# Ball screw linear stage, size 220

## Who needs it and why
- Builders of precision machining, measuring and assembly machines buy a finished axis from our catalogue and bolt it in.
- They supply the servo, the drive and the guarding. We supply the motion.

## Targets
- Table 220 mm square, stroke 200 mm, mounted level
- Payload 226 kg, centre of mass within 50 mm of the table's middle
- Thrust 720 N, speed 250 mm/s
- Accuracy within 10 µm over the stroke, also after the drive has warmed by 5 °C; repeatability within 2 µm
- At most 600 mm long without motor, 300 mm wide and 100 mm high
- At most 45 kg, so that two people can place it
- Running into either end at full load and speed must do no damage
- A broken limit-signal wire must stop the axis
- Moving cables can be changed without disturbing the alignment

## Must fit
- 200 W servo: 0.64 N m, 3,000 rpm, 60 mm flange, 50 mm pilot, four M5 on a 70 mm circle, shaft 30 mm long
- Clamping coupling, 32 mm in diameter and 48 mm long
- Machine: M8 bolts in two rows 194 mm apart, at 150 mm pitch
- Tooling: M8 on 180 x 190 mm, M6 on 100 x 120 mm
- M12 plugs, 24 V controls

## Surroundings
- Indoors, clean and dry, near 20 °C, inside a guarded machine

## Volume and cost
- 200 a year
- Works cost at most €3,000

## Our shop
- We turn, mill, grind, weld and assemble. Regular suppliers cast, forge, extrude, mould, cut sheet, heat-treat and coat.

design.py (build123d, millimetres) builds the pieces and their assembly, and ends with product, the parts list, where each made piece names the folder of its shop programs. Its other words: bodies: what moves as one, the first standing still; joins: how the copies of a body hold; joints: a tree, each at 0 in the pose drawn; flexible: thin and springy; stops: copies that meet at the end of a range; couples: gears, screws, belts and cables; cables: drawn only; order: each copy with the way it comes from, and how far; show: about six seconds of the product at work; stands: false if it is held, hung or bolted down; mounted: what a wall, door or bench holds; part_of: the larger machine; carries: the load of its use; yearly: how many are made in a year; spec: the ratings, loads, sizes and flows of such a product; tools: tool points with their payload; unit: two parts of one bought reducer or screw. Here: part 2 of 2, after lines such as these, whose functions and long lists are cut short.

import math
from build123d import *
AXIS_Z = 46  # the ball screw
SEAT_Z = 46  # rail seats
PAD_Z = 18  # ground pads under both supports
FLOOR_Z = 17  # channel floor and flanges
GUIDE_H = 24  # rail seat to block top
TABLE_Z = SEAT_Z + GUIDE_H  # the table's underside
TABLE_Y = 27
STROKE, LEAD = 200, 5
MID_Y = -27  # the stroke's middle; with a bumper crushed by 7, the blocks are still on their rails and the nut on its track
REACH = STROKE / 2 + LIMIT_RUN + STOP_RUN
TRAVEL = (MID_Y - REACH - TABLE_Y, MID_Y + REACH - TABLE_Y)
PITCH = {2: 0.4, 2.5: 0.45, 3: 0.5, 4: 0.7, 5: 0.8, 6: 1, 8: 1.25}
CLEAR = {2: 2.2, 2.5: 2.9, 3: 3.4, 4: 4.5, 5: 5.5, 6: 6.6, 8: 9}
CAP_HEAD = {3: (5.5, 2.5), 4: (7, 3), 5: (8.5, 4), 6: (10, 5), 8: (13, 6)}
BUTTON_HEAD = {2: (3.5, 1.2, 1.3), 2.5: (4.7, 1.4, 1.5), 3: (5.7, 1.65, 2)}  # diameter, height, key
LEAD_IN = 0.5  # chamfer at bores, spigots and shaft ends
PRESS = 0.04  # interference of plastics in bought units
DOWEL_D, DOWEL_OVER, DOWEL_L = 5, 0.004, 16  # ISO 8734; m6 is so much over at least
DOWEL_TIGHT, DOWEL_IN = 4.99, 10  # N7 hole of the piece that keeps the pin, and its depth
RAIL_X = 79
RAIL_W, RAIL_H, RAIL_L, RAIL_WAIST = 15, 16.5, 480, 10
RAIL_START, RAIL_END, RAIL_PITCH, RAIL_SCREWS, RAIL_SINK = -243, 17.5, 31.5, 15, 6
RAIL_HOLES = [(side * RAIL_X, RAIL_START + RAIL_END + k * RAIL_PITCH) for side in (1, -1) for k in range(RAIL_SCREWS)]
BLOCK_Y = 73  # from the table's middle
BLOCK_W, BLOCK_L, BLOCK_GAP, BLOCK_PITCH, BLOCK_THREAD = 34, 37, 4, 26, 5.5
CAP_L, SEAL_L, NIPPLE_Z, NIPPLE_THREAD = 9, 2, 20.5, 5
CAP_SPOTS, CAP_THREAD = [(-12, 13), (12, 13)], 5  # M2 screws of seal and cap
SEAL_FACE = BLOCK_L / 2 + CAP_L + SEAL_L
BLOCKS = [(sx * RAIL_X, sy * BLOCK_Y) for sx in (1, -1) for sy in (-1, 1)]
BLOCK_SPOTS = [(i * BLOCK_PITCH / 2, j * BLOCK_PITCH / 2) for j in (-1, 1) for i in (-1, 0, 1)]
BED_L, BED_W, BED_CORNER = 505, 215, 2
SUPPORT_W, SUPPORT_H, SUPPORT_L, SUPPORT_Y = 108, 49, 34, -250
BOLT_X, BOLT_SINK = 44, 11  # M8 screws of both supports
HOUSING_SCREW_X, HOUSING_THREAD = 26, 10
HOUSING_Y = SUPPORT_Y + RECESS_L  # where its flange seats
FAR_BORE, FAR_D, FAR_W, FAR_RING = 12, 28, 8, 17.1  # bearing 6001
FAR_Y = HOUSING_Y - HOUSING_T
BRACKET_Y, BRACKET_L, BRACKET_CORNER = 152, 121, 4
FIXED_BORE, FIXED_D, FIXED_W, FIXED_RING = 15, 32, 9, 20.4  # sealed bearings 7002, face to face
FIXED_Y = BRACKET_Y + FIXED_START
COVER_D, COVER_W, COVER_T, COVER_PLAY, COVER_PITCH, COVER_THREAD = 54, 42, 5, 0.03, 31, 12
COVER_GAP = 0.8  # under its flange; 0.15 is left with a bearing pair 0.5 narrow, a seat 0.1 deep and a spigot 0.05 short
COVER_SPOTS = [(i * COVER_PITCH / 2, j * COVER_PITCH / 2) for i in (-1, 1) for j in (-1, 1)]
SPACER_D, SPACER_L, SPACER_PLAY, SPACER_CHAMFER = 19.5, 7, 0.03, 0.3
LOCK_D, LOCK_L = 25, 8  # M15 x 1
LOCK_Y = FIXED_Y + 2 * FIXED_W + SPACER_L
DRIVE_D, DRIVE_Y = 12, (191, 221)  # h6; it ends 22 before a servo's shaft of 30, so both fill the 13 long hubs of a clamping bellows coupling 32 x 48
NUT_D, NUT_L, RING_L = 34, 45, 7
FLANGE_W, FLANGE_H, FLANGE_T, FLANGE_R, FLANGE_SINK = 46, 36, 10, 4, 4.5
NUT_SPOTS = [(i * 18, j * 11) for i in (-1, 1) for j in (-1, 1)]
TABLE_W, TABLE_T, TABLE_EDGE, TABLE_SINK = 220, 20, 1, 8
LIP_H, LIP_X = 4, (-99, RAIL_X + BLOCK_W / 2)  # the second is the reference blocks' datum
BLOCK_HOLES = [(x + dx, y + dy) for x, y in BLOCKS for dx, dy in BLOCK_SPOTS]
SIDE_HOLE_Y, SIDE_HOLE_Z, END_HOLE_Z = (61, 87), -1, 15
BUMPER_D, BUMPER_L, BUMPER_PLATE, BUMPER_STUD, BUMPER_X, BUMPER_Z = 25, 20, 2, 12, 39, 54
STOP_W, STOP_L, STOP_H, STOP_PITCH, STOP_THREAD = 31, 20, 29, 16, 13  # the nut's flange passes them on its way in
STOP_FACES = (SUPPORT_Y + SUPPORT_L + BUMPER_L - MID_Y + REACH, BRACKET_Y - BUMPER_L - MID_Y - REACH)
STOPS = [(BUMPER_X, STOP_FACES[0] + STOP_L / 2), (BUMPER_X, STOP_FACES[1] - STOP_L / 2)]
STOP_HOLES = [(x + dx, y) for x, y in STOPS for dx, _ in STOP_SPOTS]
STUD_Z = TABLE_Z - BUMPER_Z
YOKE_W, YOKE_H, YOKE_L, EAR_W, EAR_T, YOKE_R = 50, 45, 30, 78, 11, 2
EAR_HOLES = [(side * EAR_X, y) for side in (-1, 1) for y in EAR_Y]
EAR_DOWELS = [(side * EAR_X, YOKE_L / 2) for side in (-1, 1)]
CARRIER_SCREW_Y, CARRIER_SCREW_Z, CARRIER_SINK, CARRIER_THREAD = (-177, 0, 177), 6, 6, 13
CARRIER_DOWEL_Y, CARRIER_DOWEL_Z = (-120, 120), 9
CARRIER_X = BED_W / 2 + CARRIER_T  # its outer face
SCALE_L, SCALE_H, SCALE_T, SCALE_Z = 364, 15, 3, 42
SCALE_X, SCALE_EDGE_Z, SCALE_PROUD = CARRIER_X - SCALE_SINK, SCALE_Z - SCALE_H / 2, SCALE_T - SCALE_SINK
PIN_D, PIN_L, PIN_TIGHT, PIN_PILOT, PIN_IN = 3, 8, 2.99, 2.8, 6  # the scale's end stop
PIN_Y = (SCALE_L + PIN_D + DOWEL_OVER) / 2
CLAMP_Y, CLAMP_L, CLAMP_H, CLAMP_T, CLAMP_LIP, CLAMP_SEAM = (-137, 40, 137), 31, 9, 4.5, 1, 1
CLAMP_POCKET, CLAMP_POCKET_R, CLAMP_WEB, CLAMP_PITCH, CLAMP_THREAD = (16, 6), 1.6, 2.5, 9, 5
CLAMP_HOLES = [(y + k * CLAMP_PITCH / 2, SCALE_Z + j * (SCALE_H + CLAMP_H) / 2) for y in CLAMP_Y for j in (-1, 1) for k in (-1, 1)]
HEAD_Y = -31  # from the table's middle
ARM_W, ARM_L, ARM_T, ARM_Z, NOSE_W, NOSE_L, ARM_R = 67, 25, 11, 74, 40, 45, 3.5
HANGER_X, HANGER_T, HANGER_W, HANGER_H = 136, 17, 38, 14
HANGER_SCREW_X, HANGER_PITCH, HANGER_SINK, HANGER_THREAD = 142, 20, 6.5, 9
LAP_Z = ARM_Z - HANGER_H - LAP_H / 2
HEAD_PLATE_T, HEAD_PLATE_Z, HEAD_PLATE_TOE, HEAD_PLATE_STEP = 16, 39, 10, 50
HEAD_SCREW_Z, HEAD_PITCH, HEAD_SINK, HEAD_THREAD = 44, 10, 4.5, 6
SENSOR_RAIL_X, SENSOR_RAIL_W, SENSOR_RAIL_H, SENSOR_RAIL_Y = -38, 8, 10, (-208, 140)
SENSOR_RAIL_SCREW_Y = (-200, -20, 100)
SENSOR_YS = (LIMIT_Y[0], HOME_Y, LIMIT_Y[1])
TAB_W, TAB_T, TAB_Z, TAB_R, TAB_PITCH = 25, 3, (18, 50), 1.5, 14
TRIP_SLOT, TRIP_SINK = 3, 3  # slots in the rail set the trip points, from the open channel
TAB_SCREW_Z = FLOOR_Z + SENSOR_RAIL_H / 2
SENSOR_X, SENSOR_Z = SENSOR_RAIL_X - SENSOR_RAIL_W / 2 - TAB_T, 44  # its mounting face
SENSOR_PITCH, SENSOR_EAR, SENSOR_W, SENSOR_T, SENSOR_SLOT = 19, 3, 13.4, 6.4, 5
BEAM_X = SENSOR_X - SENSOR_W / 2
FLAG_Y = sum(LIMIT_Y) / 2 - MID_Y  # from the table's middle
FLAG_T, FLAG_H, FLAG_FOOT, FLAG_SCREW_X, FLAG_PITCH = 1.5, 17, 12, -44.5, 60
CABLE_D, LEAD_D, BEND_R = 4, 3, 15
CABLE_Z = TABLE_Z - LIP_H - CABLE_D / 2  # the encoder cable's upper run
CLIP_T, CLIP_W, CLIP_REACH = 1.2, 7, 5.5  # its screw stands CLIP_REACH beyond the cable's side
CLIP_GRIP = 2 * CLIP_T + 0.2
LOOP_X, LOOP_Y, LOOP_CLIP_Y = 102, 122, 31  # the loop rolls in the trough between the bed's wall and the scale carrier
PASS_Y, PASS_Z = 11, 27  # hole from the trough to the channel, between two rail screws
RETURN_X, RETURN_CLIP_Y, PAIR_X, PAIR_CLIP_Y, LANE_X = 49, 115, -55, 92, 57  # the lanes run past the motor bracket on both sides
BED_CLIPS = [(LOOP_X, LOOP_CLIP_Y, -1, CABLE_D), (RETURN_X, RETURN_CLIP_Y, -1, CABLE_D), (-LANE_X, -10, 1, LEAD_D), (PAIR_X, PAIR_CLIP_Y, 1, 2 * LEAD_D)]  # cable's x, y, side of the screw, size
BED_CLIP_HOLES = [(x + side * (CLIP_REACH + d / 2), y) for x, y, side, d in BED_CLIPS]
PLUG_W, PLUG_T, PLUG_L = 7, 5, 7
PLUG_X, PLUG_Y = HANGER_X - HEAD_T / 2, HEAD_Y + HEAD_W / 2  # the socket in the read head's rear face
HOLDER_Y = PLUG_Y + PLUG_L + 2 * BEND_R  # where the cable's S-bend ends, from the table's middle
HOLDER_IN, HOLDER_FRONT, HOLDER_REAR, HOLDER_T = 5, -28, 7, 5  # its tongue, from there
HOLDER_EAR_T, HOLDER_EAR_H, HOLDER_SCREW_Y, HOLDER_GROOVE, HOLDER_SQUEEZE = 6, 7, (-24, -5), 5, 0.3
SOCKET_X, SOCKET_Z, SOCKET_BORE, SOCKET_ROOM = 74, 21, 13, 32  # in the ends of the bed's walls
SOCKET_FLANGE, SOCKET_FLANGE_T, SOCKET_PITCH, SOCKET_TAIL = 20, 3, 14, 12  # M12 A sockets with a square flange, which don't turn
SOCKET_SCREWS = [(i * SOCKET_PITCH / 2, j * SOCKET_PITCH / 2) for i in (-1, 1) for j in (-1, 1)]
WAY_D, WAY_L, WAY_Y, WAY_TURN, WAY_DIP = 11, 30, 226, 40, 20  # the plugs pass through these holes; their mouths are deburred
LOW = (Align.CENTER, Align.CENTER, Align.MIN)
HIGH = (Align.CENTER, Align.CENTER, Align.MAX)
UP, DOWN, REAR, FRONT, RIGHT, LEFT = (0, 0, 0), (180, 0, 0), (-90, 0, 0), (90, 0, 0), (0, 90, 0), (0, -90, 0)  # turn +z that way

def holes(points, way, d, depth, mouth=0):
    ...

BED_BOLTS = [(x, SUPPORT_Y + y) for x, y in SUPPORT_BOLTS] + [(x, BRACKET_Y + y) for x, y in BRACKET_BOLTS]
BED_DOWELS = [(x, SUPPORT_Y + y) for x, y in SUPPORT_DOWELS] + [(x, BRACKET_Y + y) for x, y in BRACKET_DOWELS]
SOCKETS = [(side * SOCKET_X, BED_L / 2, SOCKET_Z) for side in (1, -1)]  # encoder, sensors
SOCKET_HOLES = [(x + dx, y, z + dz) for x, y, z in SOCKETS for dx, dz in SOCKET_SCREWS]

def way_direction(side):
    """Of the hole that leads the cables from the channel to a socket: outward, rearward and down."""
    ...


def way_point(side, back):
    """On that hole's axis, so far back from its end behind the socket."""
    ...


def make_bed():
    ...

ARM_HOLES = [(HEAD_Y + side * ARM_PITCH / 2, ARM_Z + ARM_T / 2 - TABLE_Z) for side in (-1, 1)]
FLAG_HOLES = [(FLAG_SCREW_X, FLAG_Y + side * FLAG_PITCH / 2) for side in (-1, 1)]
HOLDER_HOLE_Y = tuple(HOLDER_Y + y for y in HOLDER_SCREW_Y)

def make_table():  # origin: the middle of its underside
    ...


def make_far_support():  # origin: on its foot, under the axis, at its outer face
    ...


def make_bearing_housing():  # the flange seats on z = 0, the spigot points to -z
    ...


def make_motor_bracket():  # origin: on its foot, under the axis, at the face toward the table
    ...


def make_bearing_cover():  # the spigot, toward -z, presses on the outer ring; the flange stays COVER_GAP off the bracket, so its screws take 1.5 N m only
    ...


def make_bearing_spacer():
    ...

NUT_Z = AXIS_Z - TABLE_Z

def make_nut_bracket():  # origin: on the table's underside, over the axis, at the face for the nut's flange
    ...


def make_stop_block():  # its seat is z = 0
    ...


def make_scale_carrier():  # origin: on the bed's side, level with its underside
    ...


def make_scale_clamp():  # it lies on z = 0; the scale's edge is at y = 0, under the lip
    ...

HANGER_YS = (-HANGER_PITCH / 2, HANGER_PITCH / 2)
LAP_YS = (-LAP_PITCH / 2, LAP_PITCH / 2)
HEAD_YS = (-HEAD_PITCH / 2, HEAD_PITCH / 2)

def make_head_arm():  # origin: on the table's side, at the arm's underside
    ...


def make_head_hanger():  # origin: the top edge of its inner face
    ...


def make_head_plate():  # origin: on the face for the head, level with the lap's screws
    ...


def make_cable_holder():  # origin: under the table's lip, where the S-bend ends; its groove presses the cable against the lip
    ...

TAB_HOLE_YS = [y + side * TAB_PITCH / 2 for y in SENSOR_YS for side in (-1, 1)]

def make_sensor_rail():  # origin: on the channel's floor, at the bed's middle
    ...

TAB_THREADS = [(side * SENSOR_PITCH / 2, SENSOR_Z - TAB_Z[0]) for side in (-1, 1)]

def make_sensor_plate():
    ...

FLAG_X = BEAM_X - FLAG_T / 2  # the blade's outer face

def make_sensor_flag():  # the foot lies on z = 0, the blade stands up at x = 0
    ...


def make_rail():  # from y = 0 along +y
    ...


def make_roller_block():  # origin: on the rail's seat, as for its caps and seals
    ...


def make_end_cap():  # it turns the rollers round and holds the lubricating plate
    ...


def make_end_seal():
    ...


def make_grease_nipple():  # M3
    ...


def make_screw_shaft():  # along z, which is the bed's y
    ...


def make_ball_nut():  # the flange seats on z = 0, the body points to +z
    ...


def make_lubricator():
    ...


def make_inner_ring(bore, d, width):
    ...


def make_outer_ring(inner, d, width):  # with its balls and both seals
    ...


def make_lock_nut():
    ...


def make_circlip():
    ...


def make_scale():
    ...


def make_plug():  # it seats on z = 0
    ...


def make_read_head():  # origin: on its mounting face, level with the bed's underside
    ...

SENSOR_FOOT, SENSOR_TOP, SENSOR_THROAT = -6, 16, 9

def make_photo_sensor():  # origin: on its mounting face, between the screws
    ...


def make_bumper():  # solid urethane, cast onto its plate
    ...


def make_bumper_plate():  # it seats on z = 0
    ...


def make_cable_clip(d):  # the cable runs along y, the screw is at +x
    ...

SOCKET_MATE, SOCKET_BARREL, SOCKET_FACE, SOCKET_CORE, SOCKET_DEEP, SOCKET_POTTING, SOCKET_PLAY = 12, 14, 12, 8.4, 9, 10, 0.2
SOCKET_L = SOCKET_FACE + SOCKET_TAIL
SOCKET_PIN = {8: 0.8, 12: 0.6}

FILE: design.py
SOCKET_SPOTS = {pins: [(r * math.cos(2 * math.pi * k / count), r * math.sin(2 * math.pi * k / count)) for r, count in rings for k in range(count)]
                for pins, rings in {8: ((0, 1), (2.75, 7)), 12: ((1.2, 3), (3.15, 9))}.items()}  # IEC 61076-2-101


def make_socket_shell():  # it seats on z = 0
    with BuildPart() as shell:
        with BuildSketch():
            RectangleRounded(SOCKET_FLANGE, SOCKET_FLANGE, 2)
        extrude(amount=SOCKET_FLANGE_T)
        Cylinder(SOCKET_BARREL / 2, SOCKET_FACE, align=LOW)
        Cylinder((SOCKET_BORE - SOCKET_PLAY) / 2, SOCKET_TAIL, align=HIGH)
        chamfer(shell.edges().group_by(Axis.Z)[0], LEAD_IN)
        holes([(0, 0, SOCKET_FACE)], UP, SOCKET_MATE, SOCKET_DEEP)
        holes([(0, 0, SOCKET_FACE)], UP, SOCKET_POTTING, SOCKET_L)
        holes([(x, y, SOCKET_FLANGE_T) for x, y in SOCKET_SCREWS], UP, CLEAR[3], SOCKET_FLANGE_T)
    return shell.part


def make_socket_insert(pins):  # with the potting that grips the cables' jackets
    with BuildPart() as insert:
        with Locations((0, 0, -SOCKET_TAIL)):
            Cylinder((SOCKET_POTTING + PRESS) / 2, SOCKET_L - SOCKET_DEEP, align=LOW)
            Cylinder(SOCKET_CORE / 2, SOCKET_L - 0.5, align=LOW)
        with Locations((-SOCKET_CORE / 2, 0, SOCKET_FACE)):  # keyway of coding A
            Box(0.7, 0.9, SOCKET_DEEP, align=HIGH, mode=Mode.SUBTRACT)
        holes([(x, y, SOCKET_FACE) for x, y in SOCKET_SPOTS[pins]], UP, SOCKET_PIN[pins] + 0.4 - PRESS, SOCKET_L)
    return insert.part


def make_socket_contacts(pins):
    tip = SOCKET_FACE - 0.8
    with BuildPart() as contacts:
        with Locations(*[(x, y, -SOCKET_TAIL) for x, y in SOCKET_SPOTS[pins]]):
            Cylinder(SOCKET_PIN[pins] / 2 + 0.2, tip + SOCKET_TAIL, align=LOW)
        holes([(x, y, tip) for x, y in SOCKET_SPOTS[pins]], UP, SOCKET_PIN[pins] + 0.04, SOCKET_DEEP)
    return contacts.part


def make_dowel(d=DOWEL_D, length=DOWEL_L):
    with BuildPart() as pin:
        Cylinder((d + DOWEL_OVER) / 2, length, align=LOW)
        chamfer(pin.edges().filter_by(GeomType.CIRCLE), 0.1 * d)
    return pin.part


def make_cap_screw(size, length):  # ISO 4762
    head, key = CAP_HEAD[size]
    with BuildPart() as screw:
        Cylinder(head / 2, size, align=LOW)
        Cylinder(size / 2, length, align=HIGH)
        chamfer(screw.edges().group_by(Axis.Z)[-1], 0.08 * size)
        chamfer(screw.edges().group_by(Axis.Z)[0], 0.5 * PITCH[size])
        with BuildSketch(Plane.XY.offset(size)):
            RegularPolygon(key / 2, 6, major_radius=False)
        extrude(amount=-0.55 * size, mode=Mode.SUBTRACT)
    return screw.part


def make_button_screw(size, length):  # ISO 7380
    head, height, key = BUTTON_HEAD[size]
    with BuildPart() as screw:
        with BuildSketch(Plane.XZ):
            with BuildLine():
                Polyline((0.7 * key, height), (0, height), (0, -length), (size / 2 - 0.3, -length), (size / 2, 0.3 - length), (size / 2, 0), (head / 2, 0), (head / 2, 0.15 * height))
                RadiusArc((head / 2, 0.15 * height), (0.7 * key, height), -0.6 * head)
            make_face()
        revolve(axis=Axis.Z)
        with BuildSketch(Plane.XY.offset(height)):
            RegularPolygon(key / 2, 6, major_radius=False)
        extrude(amount=-0.6 * height, mode=Mode.SUBTRACT)
    return screw.part


HEAD_AT = TABLE_Y + HEAD_Y
BOLT_Z = PAD_Z + SUPPORT_H - BOLT_SINK

if __name__ == "__main__":
    def on_axis(y, way=REAR):
        return Location((0, y, AXIS_Z), way)

    def on_table(x, y, z, way=UP):
        return Location((x, TABLE_Y + y, TABLE_Z + z), way)

    m3x6, m3x8, m3x12, m3x16 = (make_cap_screw(3, length) for length in (6, 8, 12, 16))
    m4x16, m4x20, m4x35 = (make_cap_screw(4, length) for length in (16, 20, 35))
    m5x12, m5x20, m6x12, m6x20, m6x40, m8x50 = (make_cap_screw(*size) for size in ((5, 12), (5, 20), (6, 12), (6, 20), (6, 40), (8, 50)))
    seal_screw, clamp_screw, clip_screw, dowel = make_button_screw(2, 16), make_button_screw(2.5, 6), make_button_screw(3, 8), make_dowel()
    rail, block, cap, seal, nipple = make_rail(), make_roller_block(), make_end_cap(), make_end_seal(), make_grease_nipple()
    fixed_inner, fixed_outer = make_inner_ring(FIXED_BORE, FIXED_RING, FIXED_W), make_outer_ring(FIXED_RING, FIXED_D, FIXED_W)
    spacer, clamp, tab, sensor, bumper, stop = make_bearing_spacer(), make_scale_clamp(), make_sensor_plate(), make_photo_sensor(), make_bumper(), make_stop_block()
    bumper_plate, cable_clip, plug, shell = make_bumper_plate(), make_cable_clip(CABLE_D), make_plug(), make_socket_shell()
    blocks = [Location((x, TABLE_Y + y, SEAT_Z), (0, 0, 0 if y > 0 else 180)) for x, y in BLOCKS]
    block_ends = [place * Rotation(0, 0, turn) for place in blocks for turn in (0, 180)]
    clamps = [Location(Plane((CARRIER_X, y, SCALE_Z + j * SCALE_H / 2), (0, j, 0), (1, 0, 0))) for y in CLAMP_Y for j in (-1, 1)]
    clips = [Location((x, y, FLOOR_Z), (0, 0, 0 if side > 0 else 180)) for x, y, side, d in BED_CLIPS]
    bumpers = [on_table(BUMPER_X, y, -STUD_Z, way) for y, way in zip(STOP_FACES, (FRONT, REAR))]
    sockets = [Location(point, REAR) for point in SOCKETS]
    assembly = Compound(children=[
        Location((0, 0, 0)) * make_bed(),  # Bed-1
        on_table(0, 0, 0) * make_table(),  # Table-1
        *[Location((x, y, PAD_Z - DOWEL_IN)) * dowel for x, y in BED_DOWELS],  # Dowel
        *[Location((BED_W / 2 - DOWEL_IN, y, CARRIER_DOWEL_Z), RIGHT) * dowel for y in CARRIER_DOWEL_Y],  # Dowel
        *[on_table(x, y, DOWEL_IN, DOWN) * dowel for x, y in EAR_DOWELS + STOPS],  # Dowel
        *[Location((side * RAIL_X, RAIL_START, SEAT_Z)) * rail for side in (1, -1)],  # Rail
        *[place * block for place in blocks],  # Roller block
        *[place * cap for place in block_ends],  # End cap
        *[place * seal for place in block_ends],  # End seal
        *[place * Location((x, SEAL_FACE, z), REAR) * seal_screw for place in block_ends for x, z in CAP_SPOTS],  # Seal screw
        *[place * Location((0, SEAL_FACE, NIPPLE_Z), REAR) * nipple for place in blocks],  # Grease nipple
        *[Location((x, y, SEAT_Z + RAIL_H - RAIL_SINK)) * m4x20 for x, y in RAIL_HOLES],  # Rail screw
        *[on_table(x, y, TABLE_T - TABLE_SINK) * m4x16 for x, y in BLOCK_HOLES],  # Block screw
        Location((0, SUPPORT_Y, PAD_Z)) * make_far_support(),  # Far support-1
        Location((0, BRACKET_Y, PAD_Z)) * make_motor_bracket(),  # Motor bracket-1
        *[Location((x, y, BOLT_Z)) * m8x50 for x, y in BED_BOLTS],  # Support screw
        on_axis(HOUSING_Y, FRONT) * make_bearing_housing(),  # Bearing housing-1
        *[Location((side * HOUSING_SCREW_X, FAR_Y, AXIS_Z), FRONT) * m5x12 for side in (-1, 1)],  # Housing screw
        on_axis(FAR_Y) * make_inner_ring(FAR_BORE, FAR_RING, FAR_W),  # Far bearing inner ring-1
        on_axis(FAR_Y) * make_outer_ring(FAR_RING, FAR_D, FAR_W),  # Far bearing outer ring-1
        on_axis(FAR_Y, FRONT) * make_circlip(),  # Circlip-1
        *[on_axis(FIXED_Y + k * FIXED_W) * fixed_inner for k in (0, 1)],  # Thrust bearing inner ring
        *[on_axis(FIXED_Y + k * FIXED_W) * fixed_outer for k in (0, 1)],  # Thrust bearing outer ring
        on_axis(BRACKET_Y - COVER_GAP, FRONT) * make_bearing_cover(),  # Bearing cover-1
        *[Location((x, BRACKET_Y - COVER_GAP - COVER_T, AXIS_Z + z), FRONT) * m4x16 for x, z in COVER_SPOTS],  # Cover screw
        *[on_axis(y) * spacer for y in (FIXED_Y - SPACER_L, LOCK_Y - SPACER_L)],  # Bearing spacer
        on_axis(LOCK_Y) * make_lock_nut(),  # Lock nut-1
        on_axis(0) * make_screw_shaft(),  # Screw shaft-1
        on_axis(TABLE_Y) * make_ball_nut(),  # Ball nut-1
        on_axis(TABLE_Y + NUT_L) * make_lubricator(),  # Lubricator-1
        *[on_table(x, FLANGE_SINK - FLANGE_T, NUT_Z + z, FRONT) * m4x16 for x, z in NUT_SPOTS],  # Flange screw
        on_table(0, 0, 0) * make_nut_bracket(),  # Nut bracket-1
        *[on_table(x, y, -EAR_T, DOWN) * m6x20 for x, y in EAR_HOLES],  # Nut bracket screw
        *[place * bumper for place in bumpers],  # Bumper
        *[place * bumper_plate for place in bumpers],  # Bumper plate
        *[on_table(x, y, 0, DOWN) * stop for x, y in STOPS],  # Stop block
        *[on_table(x, y, -STOP_H, DOWN) * m6x40 for x, y in STOP_HOLES],  # Stop screw
        Location((BED_W / 2, 0, 0)) * make_scale_carrier(),  # Scale carrier-1
        *[Location((CARRIER_X - CARRIER_SINK, y, CARRIER_SCREW_Z), RIGHT) * m5x20 for y in CARRIER_SCREW_Y],  # Carrier screw
        Location((SCALE_X - PIN_IN, PIN_Y, SCALE_Z), RIGHT) * make_dowel(PIN_D, PIN_L),  # Scale pin-1
        Location((SCALE_X, 0, SCALE_Z)) * make_scale(),  # Scale-1
        *[place * clamp for place in clamps],  # Scale clamp
        *[Location((CARRIER_X + CLAMP_WEB, y, z), RIGHT) * clamp_screw for y, z in CLAMP_HOLES],  # Clamp screw
        Location((TABLE_W / 2, HEAD_AT, ARM_Z)) * make_head_arm(),  # Head arm-1
        *[on_table(TABLE_W / 2 + ARM_L, y, z, RIGHT) * m4x35 for y, z in ARM_HOLES],  # Arm screw
        Location((HANGER_X, HEAD_AT, ARM_Z)) * make_head_hanger(),  # Head hanger-1
        *[Location((HANGER_SCREW_X, HEAD_AT + y, ARM_Z + ARM_T - HANGER_SINK)) * m6x12 for y in HANGER_YS],  # Hanger screw
        Location((HANGER_X, HEAD_AT, LAP_Z)) * make_head_plate(),  # Head plate-1
        *[Location((HANGER_X + HEAD_PLATE_T, HEAD_AT + y, LAP_Z), RIGHT) * m3x12 for y in LAP_YS],  # Lap screw
        Location((HANGER_X, HEAD_AT, 0)) * make_read_head(),  # Read head-1
        *[Location((HANGER_X + HEAD_PLATE_T - HEAD_SINK, HEAD_AT + y, HEAD_SCREW_Z), RIGHT) * m3x16 for y in HEAD_YS],  # Head screw
        Location((SENSOR_RAIL_X, 0, FLOOR_Z)) * make_sensor_rail(),  # Sensor rail-1
        *[Location((SENSOR_RAIL_X, y, FLOOR_Z + SENSOR_RAIL_H)) * m3x16 for y in SENSOR_RAIL_SCREW_Y],  # Sensor rail screw
        *[Location(Plane((SENSOR_X, y, TAB_Z[0]), (0, 1, 0), (1, 0, 0))) * tab for y in SENSOR_YS],  # Sensor plate
        *[Location((SENSOR_RAIL_X + SENSOR_RAIL_W / 2 - TRIP_SINK, y, TAB_SCREW_Z), RIGHT) * m3x8 for y in TAB_HOLE_YS],  # Plate screw
        *[Location((SENSOR_X, y, SENSOR_Z)) * sensor for y in SENSOR_YS],  # Photo sensor
        *[Location((SENSOR_X - SENSOR_EAR, y + dy, SENSOR_Z), LEFT) * m3x6 for y in SENSOR_YS for dy, _ in TAB_THREADS],  # Sensor screw
        on_table(FLAG_X, FLAG_Y, 0, DOWN) * make_sensor_flag(),  # Sensor flag-1
        *[on_table(x, y, -FLAG_T, DOWN) * m3x8 for x, y in FLAG_HOLES],  # Flag screw
        *[place * cable_clip for place in clips[:2]],  # Cable clip
        clips[2] * make_cable_clip(LEAD_D),  # Lead clip-1
        clips[3] * make_cable_clip(2 * LEAD_D),  # Pair clip-1
        *[Location((x, y, FLOOR_Z + CLIP_GRIP)) * clip_screw for x, y in BED_CLIP_HOLES],  # Clip screw
        on_table(LOOP_X, HOLDER_Y, -LIP_H) * make_cable_holder(),  # Cable holder-1
        *[on_table(TABLE_W / 2 + HOLDER_EAR_T, y, SIDE_HOLE_Z, RIGHT) * m3x12 for y in HOLDER_HOLE_Y],  # Holder screw
        Location((PLUG_X, TABLE_Y + PLUG_Y, CABLE_Z), REAR) * plug,  # Head plug-1
        *[Location((BEAM_X, y, SENSOR_Z + SENSOR_FOOT), DOWN) * plug for y in SENSOR_YS],  # Sensor plug
        sockets[0] * shell,  # Encoder socket shell-1
        sockets[0] * make_socket_insert(8),  # Encoder socket insert-1
        sockets[0] * make_socket_contacts(8),  # Encoder socket contacts-1
        sockets[1] * shell,  # Sensor socket shell-1
        sockets[1] * make_socket_insert(12),  # Sensor socket insert-1
        sockets[1] * make_socket_contacts(12),  # Sensor socket contacts-1
        *[Location((x, y + SOCKET_FLANGE_T, z), REAR) * m3x8 for x, y, z in SOCKET_HOLES],  # Socket screw
    ])


def copies(name, *numbers):
    """Names of copies: copies("Dowel", 4) gives the first four, copies("Dowel", 5, 6) those from 5 to 6."""
    return [f"{name}-{k}" for k in range(numbers[0] if len(numbers) > 1 else 1, numbers[-1] + 1)]


def put(names, way, travel, **more):
    return {"put": [names] if isinstance(names, str) else names, "from": way, "travel": travel, **more}


def made(folder, material, finish):
    return {"folder": folder, "material": material, "finish": finish}


def screw(size, finish="bright steel", standard="ISO4762"):
    return {"bought": f"{standard} {size}", "finish": finish}


def thread(male, d, pitch, start, end):
    return {"male": male, "d": d, "pitch": pitch, "from": start, "to": end}


def socket(name, rating):
    unit = f"flange socket M12 A, 20 x 20, {rating}"
    return {
        f"{name} socket shell": {"bought": unit, "material": "brass, nickel plated", "finish": "nickel", "grams": 16,
                                 "threads": [thread(False, SOCKET_MATE, 1, [0, 0, SOCKET_FACE - SOCKET_DEEP], [0, 0, SOCKET_FACE])]},
        f"{name} socket insert": {"bought": unit, "material": "pa66", "finish": "black plastic", "grams": 2},
        f"{name} socket contacts": {"bought": unit, "material": "brass, gold plated", "finish": "gold", "grams": 1}}


def sliders(side):
    """The two blocks of rail 1 or 2, with their caps, seals and nipples."""
    each = {"Roller block": 2, "End cap": 4, "End seal": 4, "Seal screw": 8, "Grease nipple": 2}
    return [copy for name, count in each.items() for copy in copies(name, count * (side - 1) + 1, count * side)]


def into_socket(side, dx=0, dz=0):
    """A cable's last points: along its lane, in through the wall and on into the socket's potting. dx, dz: its place in the bundle."""
    x, y, z = way_point(side, WAY_KNEE)
    points = [([x, BRACKET_Y + BRACKET_CORNER, LANE_Z], Y_REAR), ([x, y - WAY_RUN, z], Y_REAR), *[(way_point(side, back), way_direction(side)) for back in (WAY_KNEE - WAY_RUN, WAY_RUN)],
              ([side * SOCKET_X, WAY_Y + WAY_RUN, SOCKET_Z], Y_REAR), ([side * SOCKET_X, BED_L / 2 - SOCKET_TAIL, SOCKET_Z], Y_REAR)]
    return [["bed", [x + dx, y, z + dz], way] for (x, y, z), way in points]


def sensor_lead(y, run, dx, dz):
    """From a sensor's plug down into the channel, along the floor and past the motor bracket."""
    return {"d": LEAD_D, "finish": "black rubber", "through": [
        ["bed", [BEAM_X, y, SENSOR_Z + SENSOR_FOOT - PLUG_L], Z_DOWN], *[["bed", point, Y_REAR] for point in run], *into_socket(-1, dx, dz)]}


X_RIGHT, X_LEFT, Y_REAR, Y_FRONT, Z_UP, Z_DOWN = [1, 0, 0], [-1, 0, 0], [0, 1, 0], [0, -1, 0], [0, 0, 1], [0, 0, -1]
BLACK = "blackened steel"
GUIDE = "profile rail with two roller carriages, size 15, 480 long, drilled to order at 31.5, preloaded, with lubricating plates, 11.5 kN each"
BALL_SCREW = "ground ball screw and preloaded nut 16 x 5, C3, thread 377 long and cut through at one end, with lubricator, 7 kN"
THRUST = "angular contact ball bearing 7002 2RZ, 15 x 32 x 9, P5, sealed on both sides and greased for life, matched for face-to-face mounting, 6 kN"
BUMPER = "urethane stop bumper 25 x 20, 95 Shore A, on a steel plate with a stud M6 x 12, 23 J at 6 mm"
LANE_Z, WAY_KNEE, WAY_RUN, LEAD_R = 24, 27, 7, 10
FLOOR_CABLE_Z, FLOOR_LEAD_Z, FLOOR_PAIR_Z = (FLOOR_Z + CLIP_T + d / 2 for d in (CABLE_D, LEAD_D, 2 * LEAD_D))
UNDER_BLOCKS = [f"Rail screw-{k + 1}" for k, (x, y) in enumerate(RAIL_HOLES) if abs(abs(y - TABLE_Y) - BLOCK_Y) < BLOCK_L]
TURN = -360 / LEAD  # degrees of the right-hand screw for 1 mm toward the motor

product = {
    "name": "Ball screw linear stage, size 220, with roller guides and linear scale",
    "yearly": 200,
    "part_of": "precision machining, measuring or assembly machine",
    "stands": False,
    "mounted": ["Bed-1"],
    "pieces": {
        "Bed": made("bed", "cast iron", BLACK),
        "Table": made("table", "cast iron", "bright steel"),
        "Far support": made("far_support", "cast iron", BLACK),
        "Motor bracket": made("motor_bracket", "cast iron", BLACK),
        "Bearing housing": made("bearing_housing", "steel C45", "grey steel"),
        "Bearing cover": made("bearing_cover", "steel C45", BLACK),
        "Bearing spacer": made("bearing_spacer", "steel C45", "ground steel"),
        "Nut bracket": made("nut_bracket", "steel C45", BLACK),
        "Stop block": made("stop_block", "steel C45", BLACK),
        "Scale carrier": made("scale_carrier", "mild steel S235", BLACK),
        "Scale clamp": made("scale_clamp", "acetal (POM)", "#e2e0c8 plastic"),
        "Head arm": made("head_arm", "mild steel S235", BLACK),
        "Head hanger": made("head_hanger", "mild steel S235", BLACK),
        "Head plate": made("head_plate", "mild steel S235", BLACK),
        "Cable holder": made("cable_holder", "aluminium 6061-T6", "black anodised aluminium"),
        "Sensor rail": made("sensor_rail", "aluminium 6063-T6", "aluminium"),
        "Sensor plate": made("sensor_plate", "steel DC01", "grey steel"),
        "Sensor flag": made("sensor_flag", "steel DC01", "blackened steel"),
        "Rail": {"bought": GUIDE, "material": "bearing steel", "finish": "ground steel", "grams": 790},
        "Roller block": {"bought": GUIDE, "material": "bearing steel", "finish": "grey steel", "grams": 120,
                         "threads": [thread(False, 4, PITCH[4], [x, y, GUIDE_H], [x, y, GUIDE_H - BLOCK_THREAD]) for x, y in BLOCK_SPOTS]
                         + [thread(False, 2, PITCH[2], [x, side * BLOCK_L / 2, z], [x, side * (BLOCK_L / 2 - CAP_THREAD - 1), z]) for side in (-1, 1) for x, z in CAP_SPOTS]},
        "End cap": {"bought": GUIDE, "material": "acetal", "finish": "#1787d8 plastic", "grams": 5,
                    "threads": [thread(False, 3, PITCH[3], [0, SEAL_FACE - SEAL_L, NIPPLE_Z], [0, SEAL_FACE - NIPPLE_THREAD - 1, NIPPLE_Z])]},
        "End seal": {"bought": GUIDE, "material": "steel, with a rubber lip", "finish": "black plastic", "grams": 3},
        "Seal screw": {"bought": GUIDE, "material": "steel", "finish": "blackened steel", "grams": 0.4, "threads": [thread(True, 2, PITCH[2], [0, 0, 0], [0, 0, -SEAL_L - CAP_L - CAP_THREAD])]},
        "Grease nipple": {"bought": GUIDE, "material": "brass", "finish": "brass", "grams": 0.6, "threads": [thread(True, 3, PITCH[3], [0, 0, 0], [0, 0, -NIPPLE_THREAD])]},
        "Screw shaft": {"bought": BALL_SCREW, "material": "bearing steel", "finish": "bright steel", "grams": 620,
                        "threads": [thread(True, FIXED_BORE, 1, [0, 0, LOCK_Y - 2], [0, 0, DRIVE_Y[0]])]},
        "Ball nut": {"bought": BALL_SCREW, "material": "bearing steel", "finish": "bright steel", "grams": 340},
        "Lubricator": {"bought": BALL_SCREW, "material": "oil-filled polymer", "finish": "#d6cc4a plastic", "grams": 5},
        "Thrust bearing inner ring": {"bought": THRUST, "material": "bearing steel", "finish": "ground steel", "grams": 11},
        "Thrust bearing outer ring": {"bought": THRUST, "material": "bearing steel", "finish": "ground steel", "grams": 21},
        "Far bearing inner ring": {"bought": "BEARING 6001", "finish": "bright steel"},
        "Far bearing outer ring": {"bought": "BEARING 6001", "finish": "bright steel"},
        "Lock nut": {"bought": "precision bearing lock nut M15 x 1, self-locking", "material": "steel", "finish": "blackened steel", "grams": 18, "threads": [thread(False, FIXED_BORE, 1, [0, 0, 0], [0, 0, LOCK_L])]},
        "Circlip": {"bought": "shaft circlip DIN 471 12 x 1, groove 11.5 x 1.1", "material": "spring steel", "finish": "bright steel", "grams": 0.5, "flexible": True},
        "Bumper": {"bought": BUMPER, "material": "TPU", "finish": "black rubber", "grams": 10},
        "Bumper plate": {"bought": BUMPER, "material": "steel", "finish": "blackened steel", "grams": 10, "threads": [thread(True, 6, PITCH[6], [0, 0, 0], [0, 0, -BUMPER_STUD])]},
        "Scale": {"bought": "glass scale of an open linear encoder, 364 x 15 x 3, signal period 4 um, with index mark", "material": "glass", "finish": "#d5d6ea plastic", "grams": 41},
        "Read head": {"bought": "optical linear encoder read head, 5 V 0.15 A, 1 Vpp, with a keyed socket", "material": "aluminium", "finish": "black plastic", "grams": 20,
                      "threads": [thread(False, 3, PITCH[3], [0, y, HEAD_SCREW_Z], [-HEAD_THREAD, y, HEAD_SCREW_Z]) for y in HEAD_YS]},
        "Photo sensor": {"bought": "slotted photo sensor, T shape, 5 mm slot, 5 to 24 V 35 mA, NPN, with a keyed socket", "material": "pbt", "finish": "#4b4860 plastic", "grams": 3},
        **{name: {"bought": f"nylon P-clip {d} mm, {CLIP_W} wide, M3, black", "material": "pa6", "finish": "black plastic", "grams": 0.4, "flexible": True}
           for name, d in (("Cable clip", CABLE_D), ("Lead clip", LEAD_D), ("Pair clip", 2 * LEAD_D))},
        "Head plug": {"bought": "keyed latching micro plug, 8 contacts and shield, moulded onto its cable", "material": "pa66", "finish": "black plastic", "grams": 0.6},
        "Sensor plug": {"bought": "keyed latching sensor plug, 3 contacts, moulded onto its lead", "material": "pa66", "finish": "black plastic", "grams": 0.4},
        **socket("Encoder", "8 contacts, 30 V, 2 A, potted onto a shielded cable for rolling bends of R20"),
        **socket("Sensor", "12 contacts, 30 V, 1.5 A, potted onto three leads"),
        "Scale pin": {"bought": "hardened dowel pin 3 m6 x 8, steel, ISO 8734", "material": "hardened steel, 60 HRC", "finish": "ground steel", "grams": 0.4},
        "Dowel": {"bought": "hardened dowel pin 5 m6 x 16, steel, ISO 8734", "material": "hardened steel, 60 HRC", "finish": "ground steel", "grams": 2.5},
        "Rail screw": screw("M4x20"), "Block screw": screw("M4x16"), "Support screw": screw("M8x50"), "Housing screw": screw("M5x12"),
        "Cover screw": screw("M4x16"), "Flange screw": screw("M4x16"), "Nut bracket screw": screw("M6x20"), "Holder screw": screw("M3x12"), "Socket screw": screw("M3x8"),
        "Stop screw": screw("M6x40"), "Carrier screw": screw("M5x20"), "Arm screw": screw("M4x35"), "Hanger screw": screw("M6x12"), "Lap screw": screw("M3x12"), "Head screw": screw("M3x16"),
        "Sensor rail screw": screw("M3x16"), "Plate screw": screw("M3x8"), "Sensor screw": screw("M3x6"), "Flag screw": screw("M3x8"),
        "Clamp screw": screw("M2.5x6", "blackened steel", "ISO7380"), "Clip screw": screw("M3x8", "blackened steel", "ISO7380"),
    },
    "bodies": {
        "bed": ["Bed-1"],
        "table": ["Table-1", *sliders(1), *sliders(2), *copies("Block screw", len(BLOCK_HOLES)), *copies("Dowel", 7, 10), "Nut bracket-1", *copies("Nut bracket screw", 4),
                  "Ball nut-1", "Lubricator-1", *copies("Flange screw", 4), *copies("Stop block", 2), *copies("Stop screw", 4), "Sensor flag-1", *copies("Flag screw", 2),
                  *copies("Bumper", 2), *copies("Bumper plate", 2), "Head plug-1", "Cable holder-1", *copies("Holder screw", 2),
                  "Head arm-1", *copies("Arm screw", 2), "Head hanger-1", *copies("Hanger screw", 2), "Head plate-1", *copies("Lap screw", 2), "Read head-1", *copies("Head screw", 2)],
        "screw": ["Screw shaft-1", *copies("Bearing spacer", 2), *copies("Thrust bearing inner ring", 2), "Lock nut-1", "Far bearing inner ring-1", "Circlip-1"],
    },
    "joins": [*[[pin, "Bed-1", "press"] for pin in copies("Dowel", 6)], *[[pin, "Table-1", "press"] for pin in copies("Dowel", 7, 10)], ["Scale pin-1", "Scale carrier-1", "press"],
              ["Head plug-1", "Read head-1", "snap"], *[[plug, sensor, "snap"] for plug, sensor in zip(copies("Sensor plug", 3), copies("Photo sensor", 3))],
              ["Far bearing inner ring-1", "Screw shaft-1", "press"], ["Circlip-1", "Screw shaft-1", "snap"],
              *[[bumper, plate, "glue"] for bumper, plate in zip(copies("Bumper", 2), copies("Bumper plate", 2))],  # they come bonded
              ["Lubricator-1", "Ball nut-1", "press"],  # it comes fixed to the nut by the screw's maker
              *[[f"{name} socket {inner}-1", f"{name} socket {outer}-1", "press"]  # they come latched and potted
                for name in ("Encoder", "Sensor") for inner, outer in (("insert", "shell"), ("contacts", "insert"))],
              ["Scale-1", "Scale carrier-1", "glue"]],  # only a spot beside the pin, the fixed point; the rest slides under the clamps as it warms
    # The screws of bearing cover, scale clamps, sensors and cable clips are not drawn fully tight, and have thread locker.
    # The stage is sold as a bare, open axis: the buyer's machine guards it, and the buyer's 200 W servo and coupling turn the screw's drive end.
    "joints": [
        {"name": "screw", "type": "hinge", "on": "bed", "moves": "screw", "at": [0, FIXED_Y + FIXED_W, AXIS_Z], "axis": Y_REAR, "range": [TRAVEL[1] * TURN, TRAVEL[0] * TURN]},
        {"name": "travel", "type": "slide", "on": "bed", "moves": "table", "at": [0, TABLE_Y, TABLE_Z], "axis": Y_REAR, "range": list(TRAVEL)},
    ],
    "couples": [{"follows": "travel", "drive": "screw", "ratio": 1 / TURN, "between": ["Ball nut-1", "Screw shaft-1"], "unit": True}],
    "stops": [{"joint": "travel", "at": TRAVEL[0], "between": ["Bumper-1", "Far support-1"]}, {"joint": "travel", "at": TRAVEL[1], "between": ["Bumper-2", "Motor bracket-1"]}],
    "tools": [{"on": "Table-1", "at": [0, TABLE_Y, TABLE_Z + TABLE_T], "payload_kg": 226}],
    "carries": [{"on": ["Table-1"], "newtons": 2220}],

    # Supply and signals; drive, interpolator and emergency stop are in the buyer's cabinet.
    #   5 V, 0.15 A from the interpolator: encoder socket pins 1, 2 (5 V, 0 V), 3 to 8 (A, B and index pairs), shield on the shell; one cable to the read head's plug.
    #   24 V, 0.11 A from the controller: sensor socket pins 1 to 3 (far limit), 4 to 6 (pre-origin), 7 to 9 (motor-end limit), each 24 V, 0 V and signal; one three-core lead to each sensor's plug.
    #   The limits conduct while their beam is clear. The flag or a broken wire makes the drive brake at peak torque, which takes about 5 mm at full load and speed; the bumper takes what is left.
    "cables": [
        {"d": CABLE_D, "finish": "black rubber", "through": [
            ["table", [PLUG_X, TABLE_Y + PLUG_Y + PLUG_L, CABLE_Z], Y_REAR], ["table", [LOOP_X + BEND_R, TABLE_Y + HOLDER_Y - BEND_R, CABLE_Z], X_LEFT],
            ["table", [LOOP_X, TABLE_Y + HOLDER_Y, CABLE_Z], Y_REAR], ["table", [LOOP_X, TABLE_Y + HOLDER_Y + HOLDER_REAR, CABLE_Z], Y_REAR],
            ["table", [LOOP_X, LOOP_Y, CABLE_Z], Y_REAR], ["bed", [LOOP_X, LOOP_Y, FLOOR_CABLE_Z], Y_FRONT],  # the loop, of R22, rolls half as far as the table; its ends are tied to both here
            ["bed", [LOOP_X, PASS_Y + BEND_R, FLOOR_CABLE_Z], Y_FRONT], ["bed", [LOOP_X - BEND_R, PASS_Y, PASS_Z - 1], X_LEFT],
            ["bed", [RETURN_X + BEND_R, PASS_Y, PASS_Z - 1], X_LEFT], ["bed", [RETURN_X, PASS_Y + BEND_R, FLOOR_CABLE_Z], Y_REAR],
            ["bed", [RETURN_X, RETURN_CLIP_Y + CLIP_W, FLOOR_CABLE_Z], Y_REAR], *into_socket(1)]},
        sensor_lead(SENSOR_YS[0], [[-LANE_X, SENSOR_YS[0] + LEAD_R + LEAD_D, FLOOR_LEAD_Z], [-LANE_X, SENSOR_YS[1], FLOOR_LEAD_Z],
                                   *[[PAIR_X - LEAD_D / 2, PAIR_CLIP_Y + side * CLIP_W, FLOOR_PAIR_Z] for side in (-1, 1)]], -1.6, -1),
        sensor_lead(SENSOR_YS[1], [[PAIR_X + LEAD_D / 2, y, FLOOR_PAIR_Z] for y in (SENSOR_YS[1] + LEAD_R, SENSOR_YS[2] - LEAD_R)], 0, 1.8),
        sensor_lead(SENSOR_YS[2], [[BEAM_X, SENSOR_YS[2] + LEAD_R, FLOOR_PAIR_Z]], 1.6, -1),
    ],
    # Both harnesses come finished and tested. Their plugs are fed in through the sockets' bores, the flanges are screwed on, and the cables are laid and clipped from above.
    # The head's end waits in the trough; it is laid in under the table's lip from the side, and plugged and clamped last. It is changed the same way, with table, screw and head in place.
    # The flange screws are tightened with the table at the motor end, and the housing screws with it at the far end.
    "order": [
        {"put": ["Bed-1"]},
        put(copies("Dowel", 4), Z_UP, 50), put(copies("Dowel", 5, 6), X_RIGHT, 20),
        put(["Rail-1", *sliders(1)], Z_UP, 30), put(["Rail-2", *sliders(2)], Z_UP, 30),
        put([name for name in copies("Rail screw", len(RAIL_HOLES)) if name not in UNDER_BLOCKS], Z_UP, 40),
        put(UNDER_BLOCKS, Z_UP, 40, aside={name: [0, 2.5 * RAIL_PITCH, 0] for name in sliders(1) + sliders(2)}),
        *[put([f"{name} socket {part}-1" for part in ("shell", "insert", "contacts")], Y_REAR, 30) for name in ("Encoder", "Sensor")], put(copies("Socket screw", 8), Y_REAR, 30),
        {"group": "sensor rail", "steps": [
            {"put": ["Sensor rail-1"]}, put(copies("Sensor plate", 3), X_LEFT, 20), put(copies("Plate screw", 6), X_RIGHT, 20),
            put(copies("Photo sensor", 3), X_LEFT, 20), put(copies("Sensor screw", 6), X_LEFT, 25)]},
        put("@sensor rail", Z_UP, 60), put(copies("Sensor rail screw", 3), Z_UP, 60),
        {"put": copies("Sensor plug", 3), "path": [[0, 0, -5], [0, 20, 0], [0, 0, 50]]},
        put([*copies("Cable clip", 2), "Lead clip-1", "Pair clip-1"], Z_UP, 60), put(copies("Clip screw", 4), Z_UP, 60),
        {"group": "motor end", "steps": [
            {"put": ["Motor bracket-1"]}, put(["Thrust bearing inner ring-2", "Thrust bearing outer ring-2"], Y_FRONT, 30), put(["Thrust bearing inner ring-1", "Thrust bearing outer ring-1"], Y_FRONT, 30),
            put("Bearing cover-1", Y_FRONT, 20), put(copies("Cover screw", 4), Y_FRONT, 20)]},
        put("@motor end", Z_UP, 70), put(copies("Support screw", 3, 6), Z_UP, 90),
        {"group": "table", "steps": [
            {"put": ["Table-1"]}, put(copies("Dowel", 7, 10), Z_DOWN, 30), put("Nut bracket-1", Z_DOWN, 30), put(copies("Nut bracket screw", 4), Z_DOWN, 60),
            put([*copies("Stop block", 2), "Sensor flag-1"], Z_DOWN, 50), put([*copies("Stop screw", 4), *copies("Flag screw", 2)], Z_DOWN, 60),
            put(["Bumper plate-1", "Bumper-1"], Y_FRONT, 70), put(["Bumper plate-2", "Bumper-2"], Y_REAR, 80)]},
        put("@table", Z_UP, 70), put(copies("Block screw", len(BLOCK_HOLES)), Z_UP, 30),
        {"group": "ball screw", "steps": [{"put": ["Screw shaft-1", "Ball nut-1", "Lubricator-1"]}, put("Bearing spacer-1", Y_REAR, 80)]},
        put("@ball screw", Y_FRONT, 480), put("Bearing spacer-2", Y_REAR, 110), put("Lock nut-1", Y_REAR, 100), put(copies("Flange screw", 4), Y_FRONT, 300),
        {"put": ["Far support-1"], "path": [[0, 0, 7], [0, -60, 0]]},
        put(copies("Support screw", 2), Z_UP, 90), put("Bearing housing-1", Y_FRONT, 30), put(copies("Housing screw", 2), Y_FRONT, 30),
        put(["Far bearing inner ring-1", "Far bearing outer ring-1"], Y_FRONT, 30), put("Circlip-1", Y_FRONT, 20),
        {"group": "carrier", "steps": [{"put": ["Scale carrier-1"]}, put("Scale pin-1", X_RIGHT, 20)]},
        put("@carrier", X_RIGHT, 30), put(copies("Carrier screw", 3), X_RIGHT, 30),
        put("Scale-1", X_RIGHT, 20), put(copies("Scale clamp", 2 * len(CLAMP_Y)), X_RIGHT, 20), put(copies("Clamp screw", len(CLAMP_HOLES)), X_RIGHT, 20),
        {"group": "head", "steps": [
            {"put": ["Head arm-1"]}, put("Head hanger-1", Z_DOWN, 20), put(copies("Hanger screw", 2), Z_UP, 25), put("Head plate-1", X_RIGHT, 25), put(copies("Lap screw", 2), X_RIGHT, 20),
            put("Read head-1", X_LEFT, 40), put(copies("Head screw", 2), X_RIGHT, 25)]},
        put("@head", X_RIGHT, 40), put(copies("Arm screw", 2), X_RIGHT, 60),
        put("Head plug-1", Y_REAR, 40), put("Cable holder-1", X_RIGHT, 70), put(copies("Holder screw", 2), X_RIGHT, 70),
    ],
    "show": [{"move": {"screw": (MID_Y - STROKE / 2 - TABLE_Y) * TURN}, "seconds": 2}, {"move": {"screw": (MID_Y + STROKE / 2 - TABLE_Y) * TURN}, "seconds": 2.5},
             {"move": {"screw": 0}, "seconds": 1.5}],
    "spec": {
        "grams": 38000,
        "size": [None, None, 90],
        "volts": 24,
        "mates": [["Motor bracket-1", "PCD 70"]],
        "work": [{"drive": "screw", "by": "motor", "out": "travel", "travel": 2 * REACH, "newtons": 720, "rated": 640}],
        "loads": [{"on": "Table-1", "newtons": 720, "way": Y_REAR, "at": [0, TABLE_Y, TABLE_Z + TABLE_T]}],
    },
}
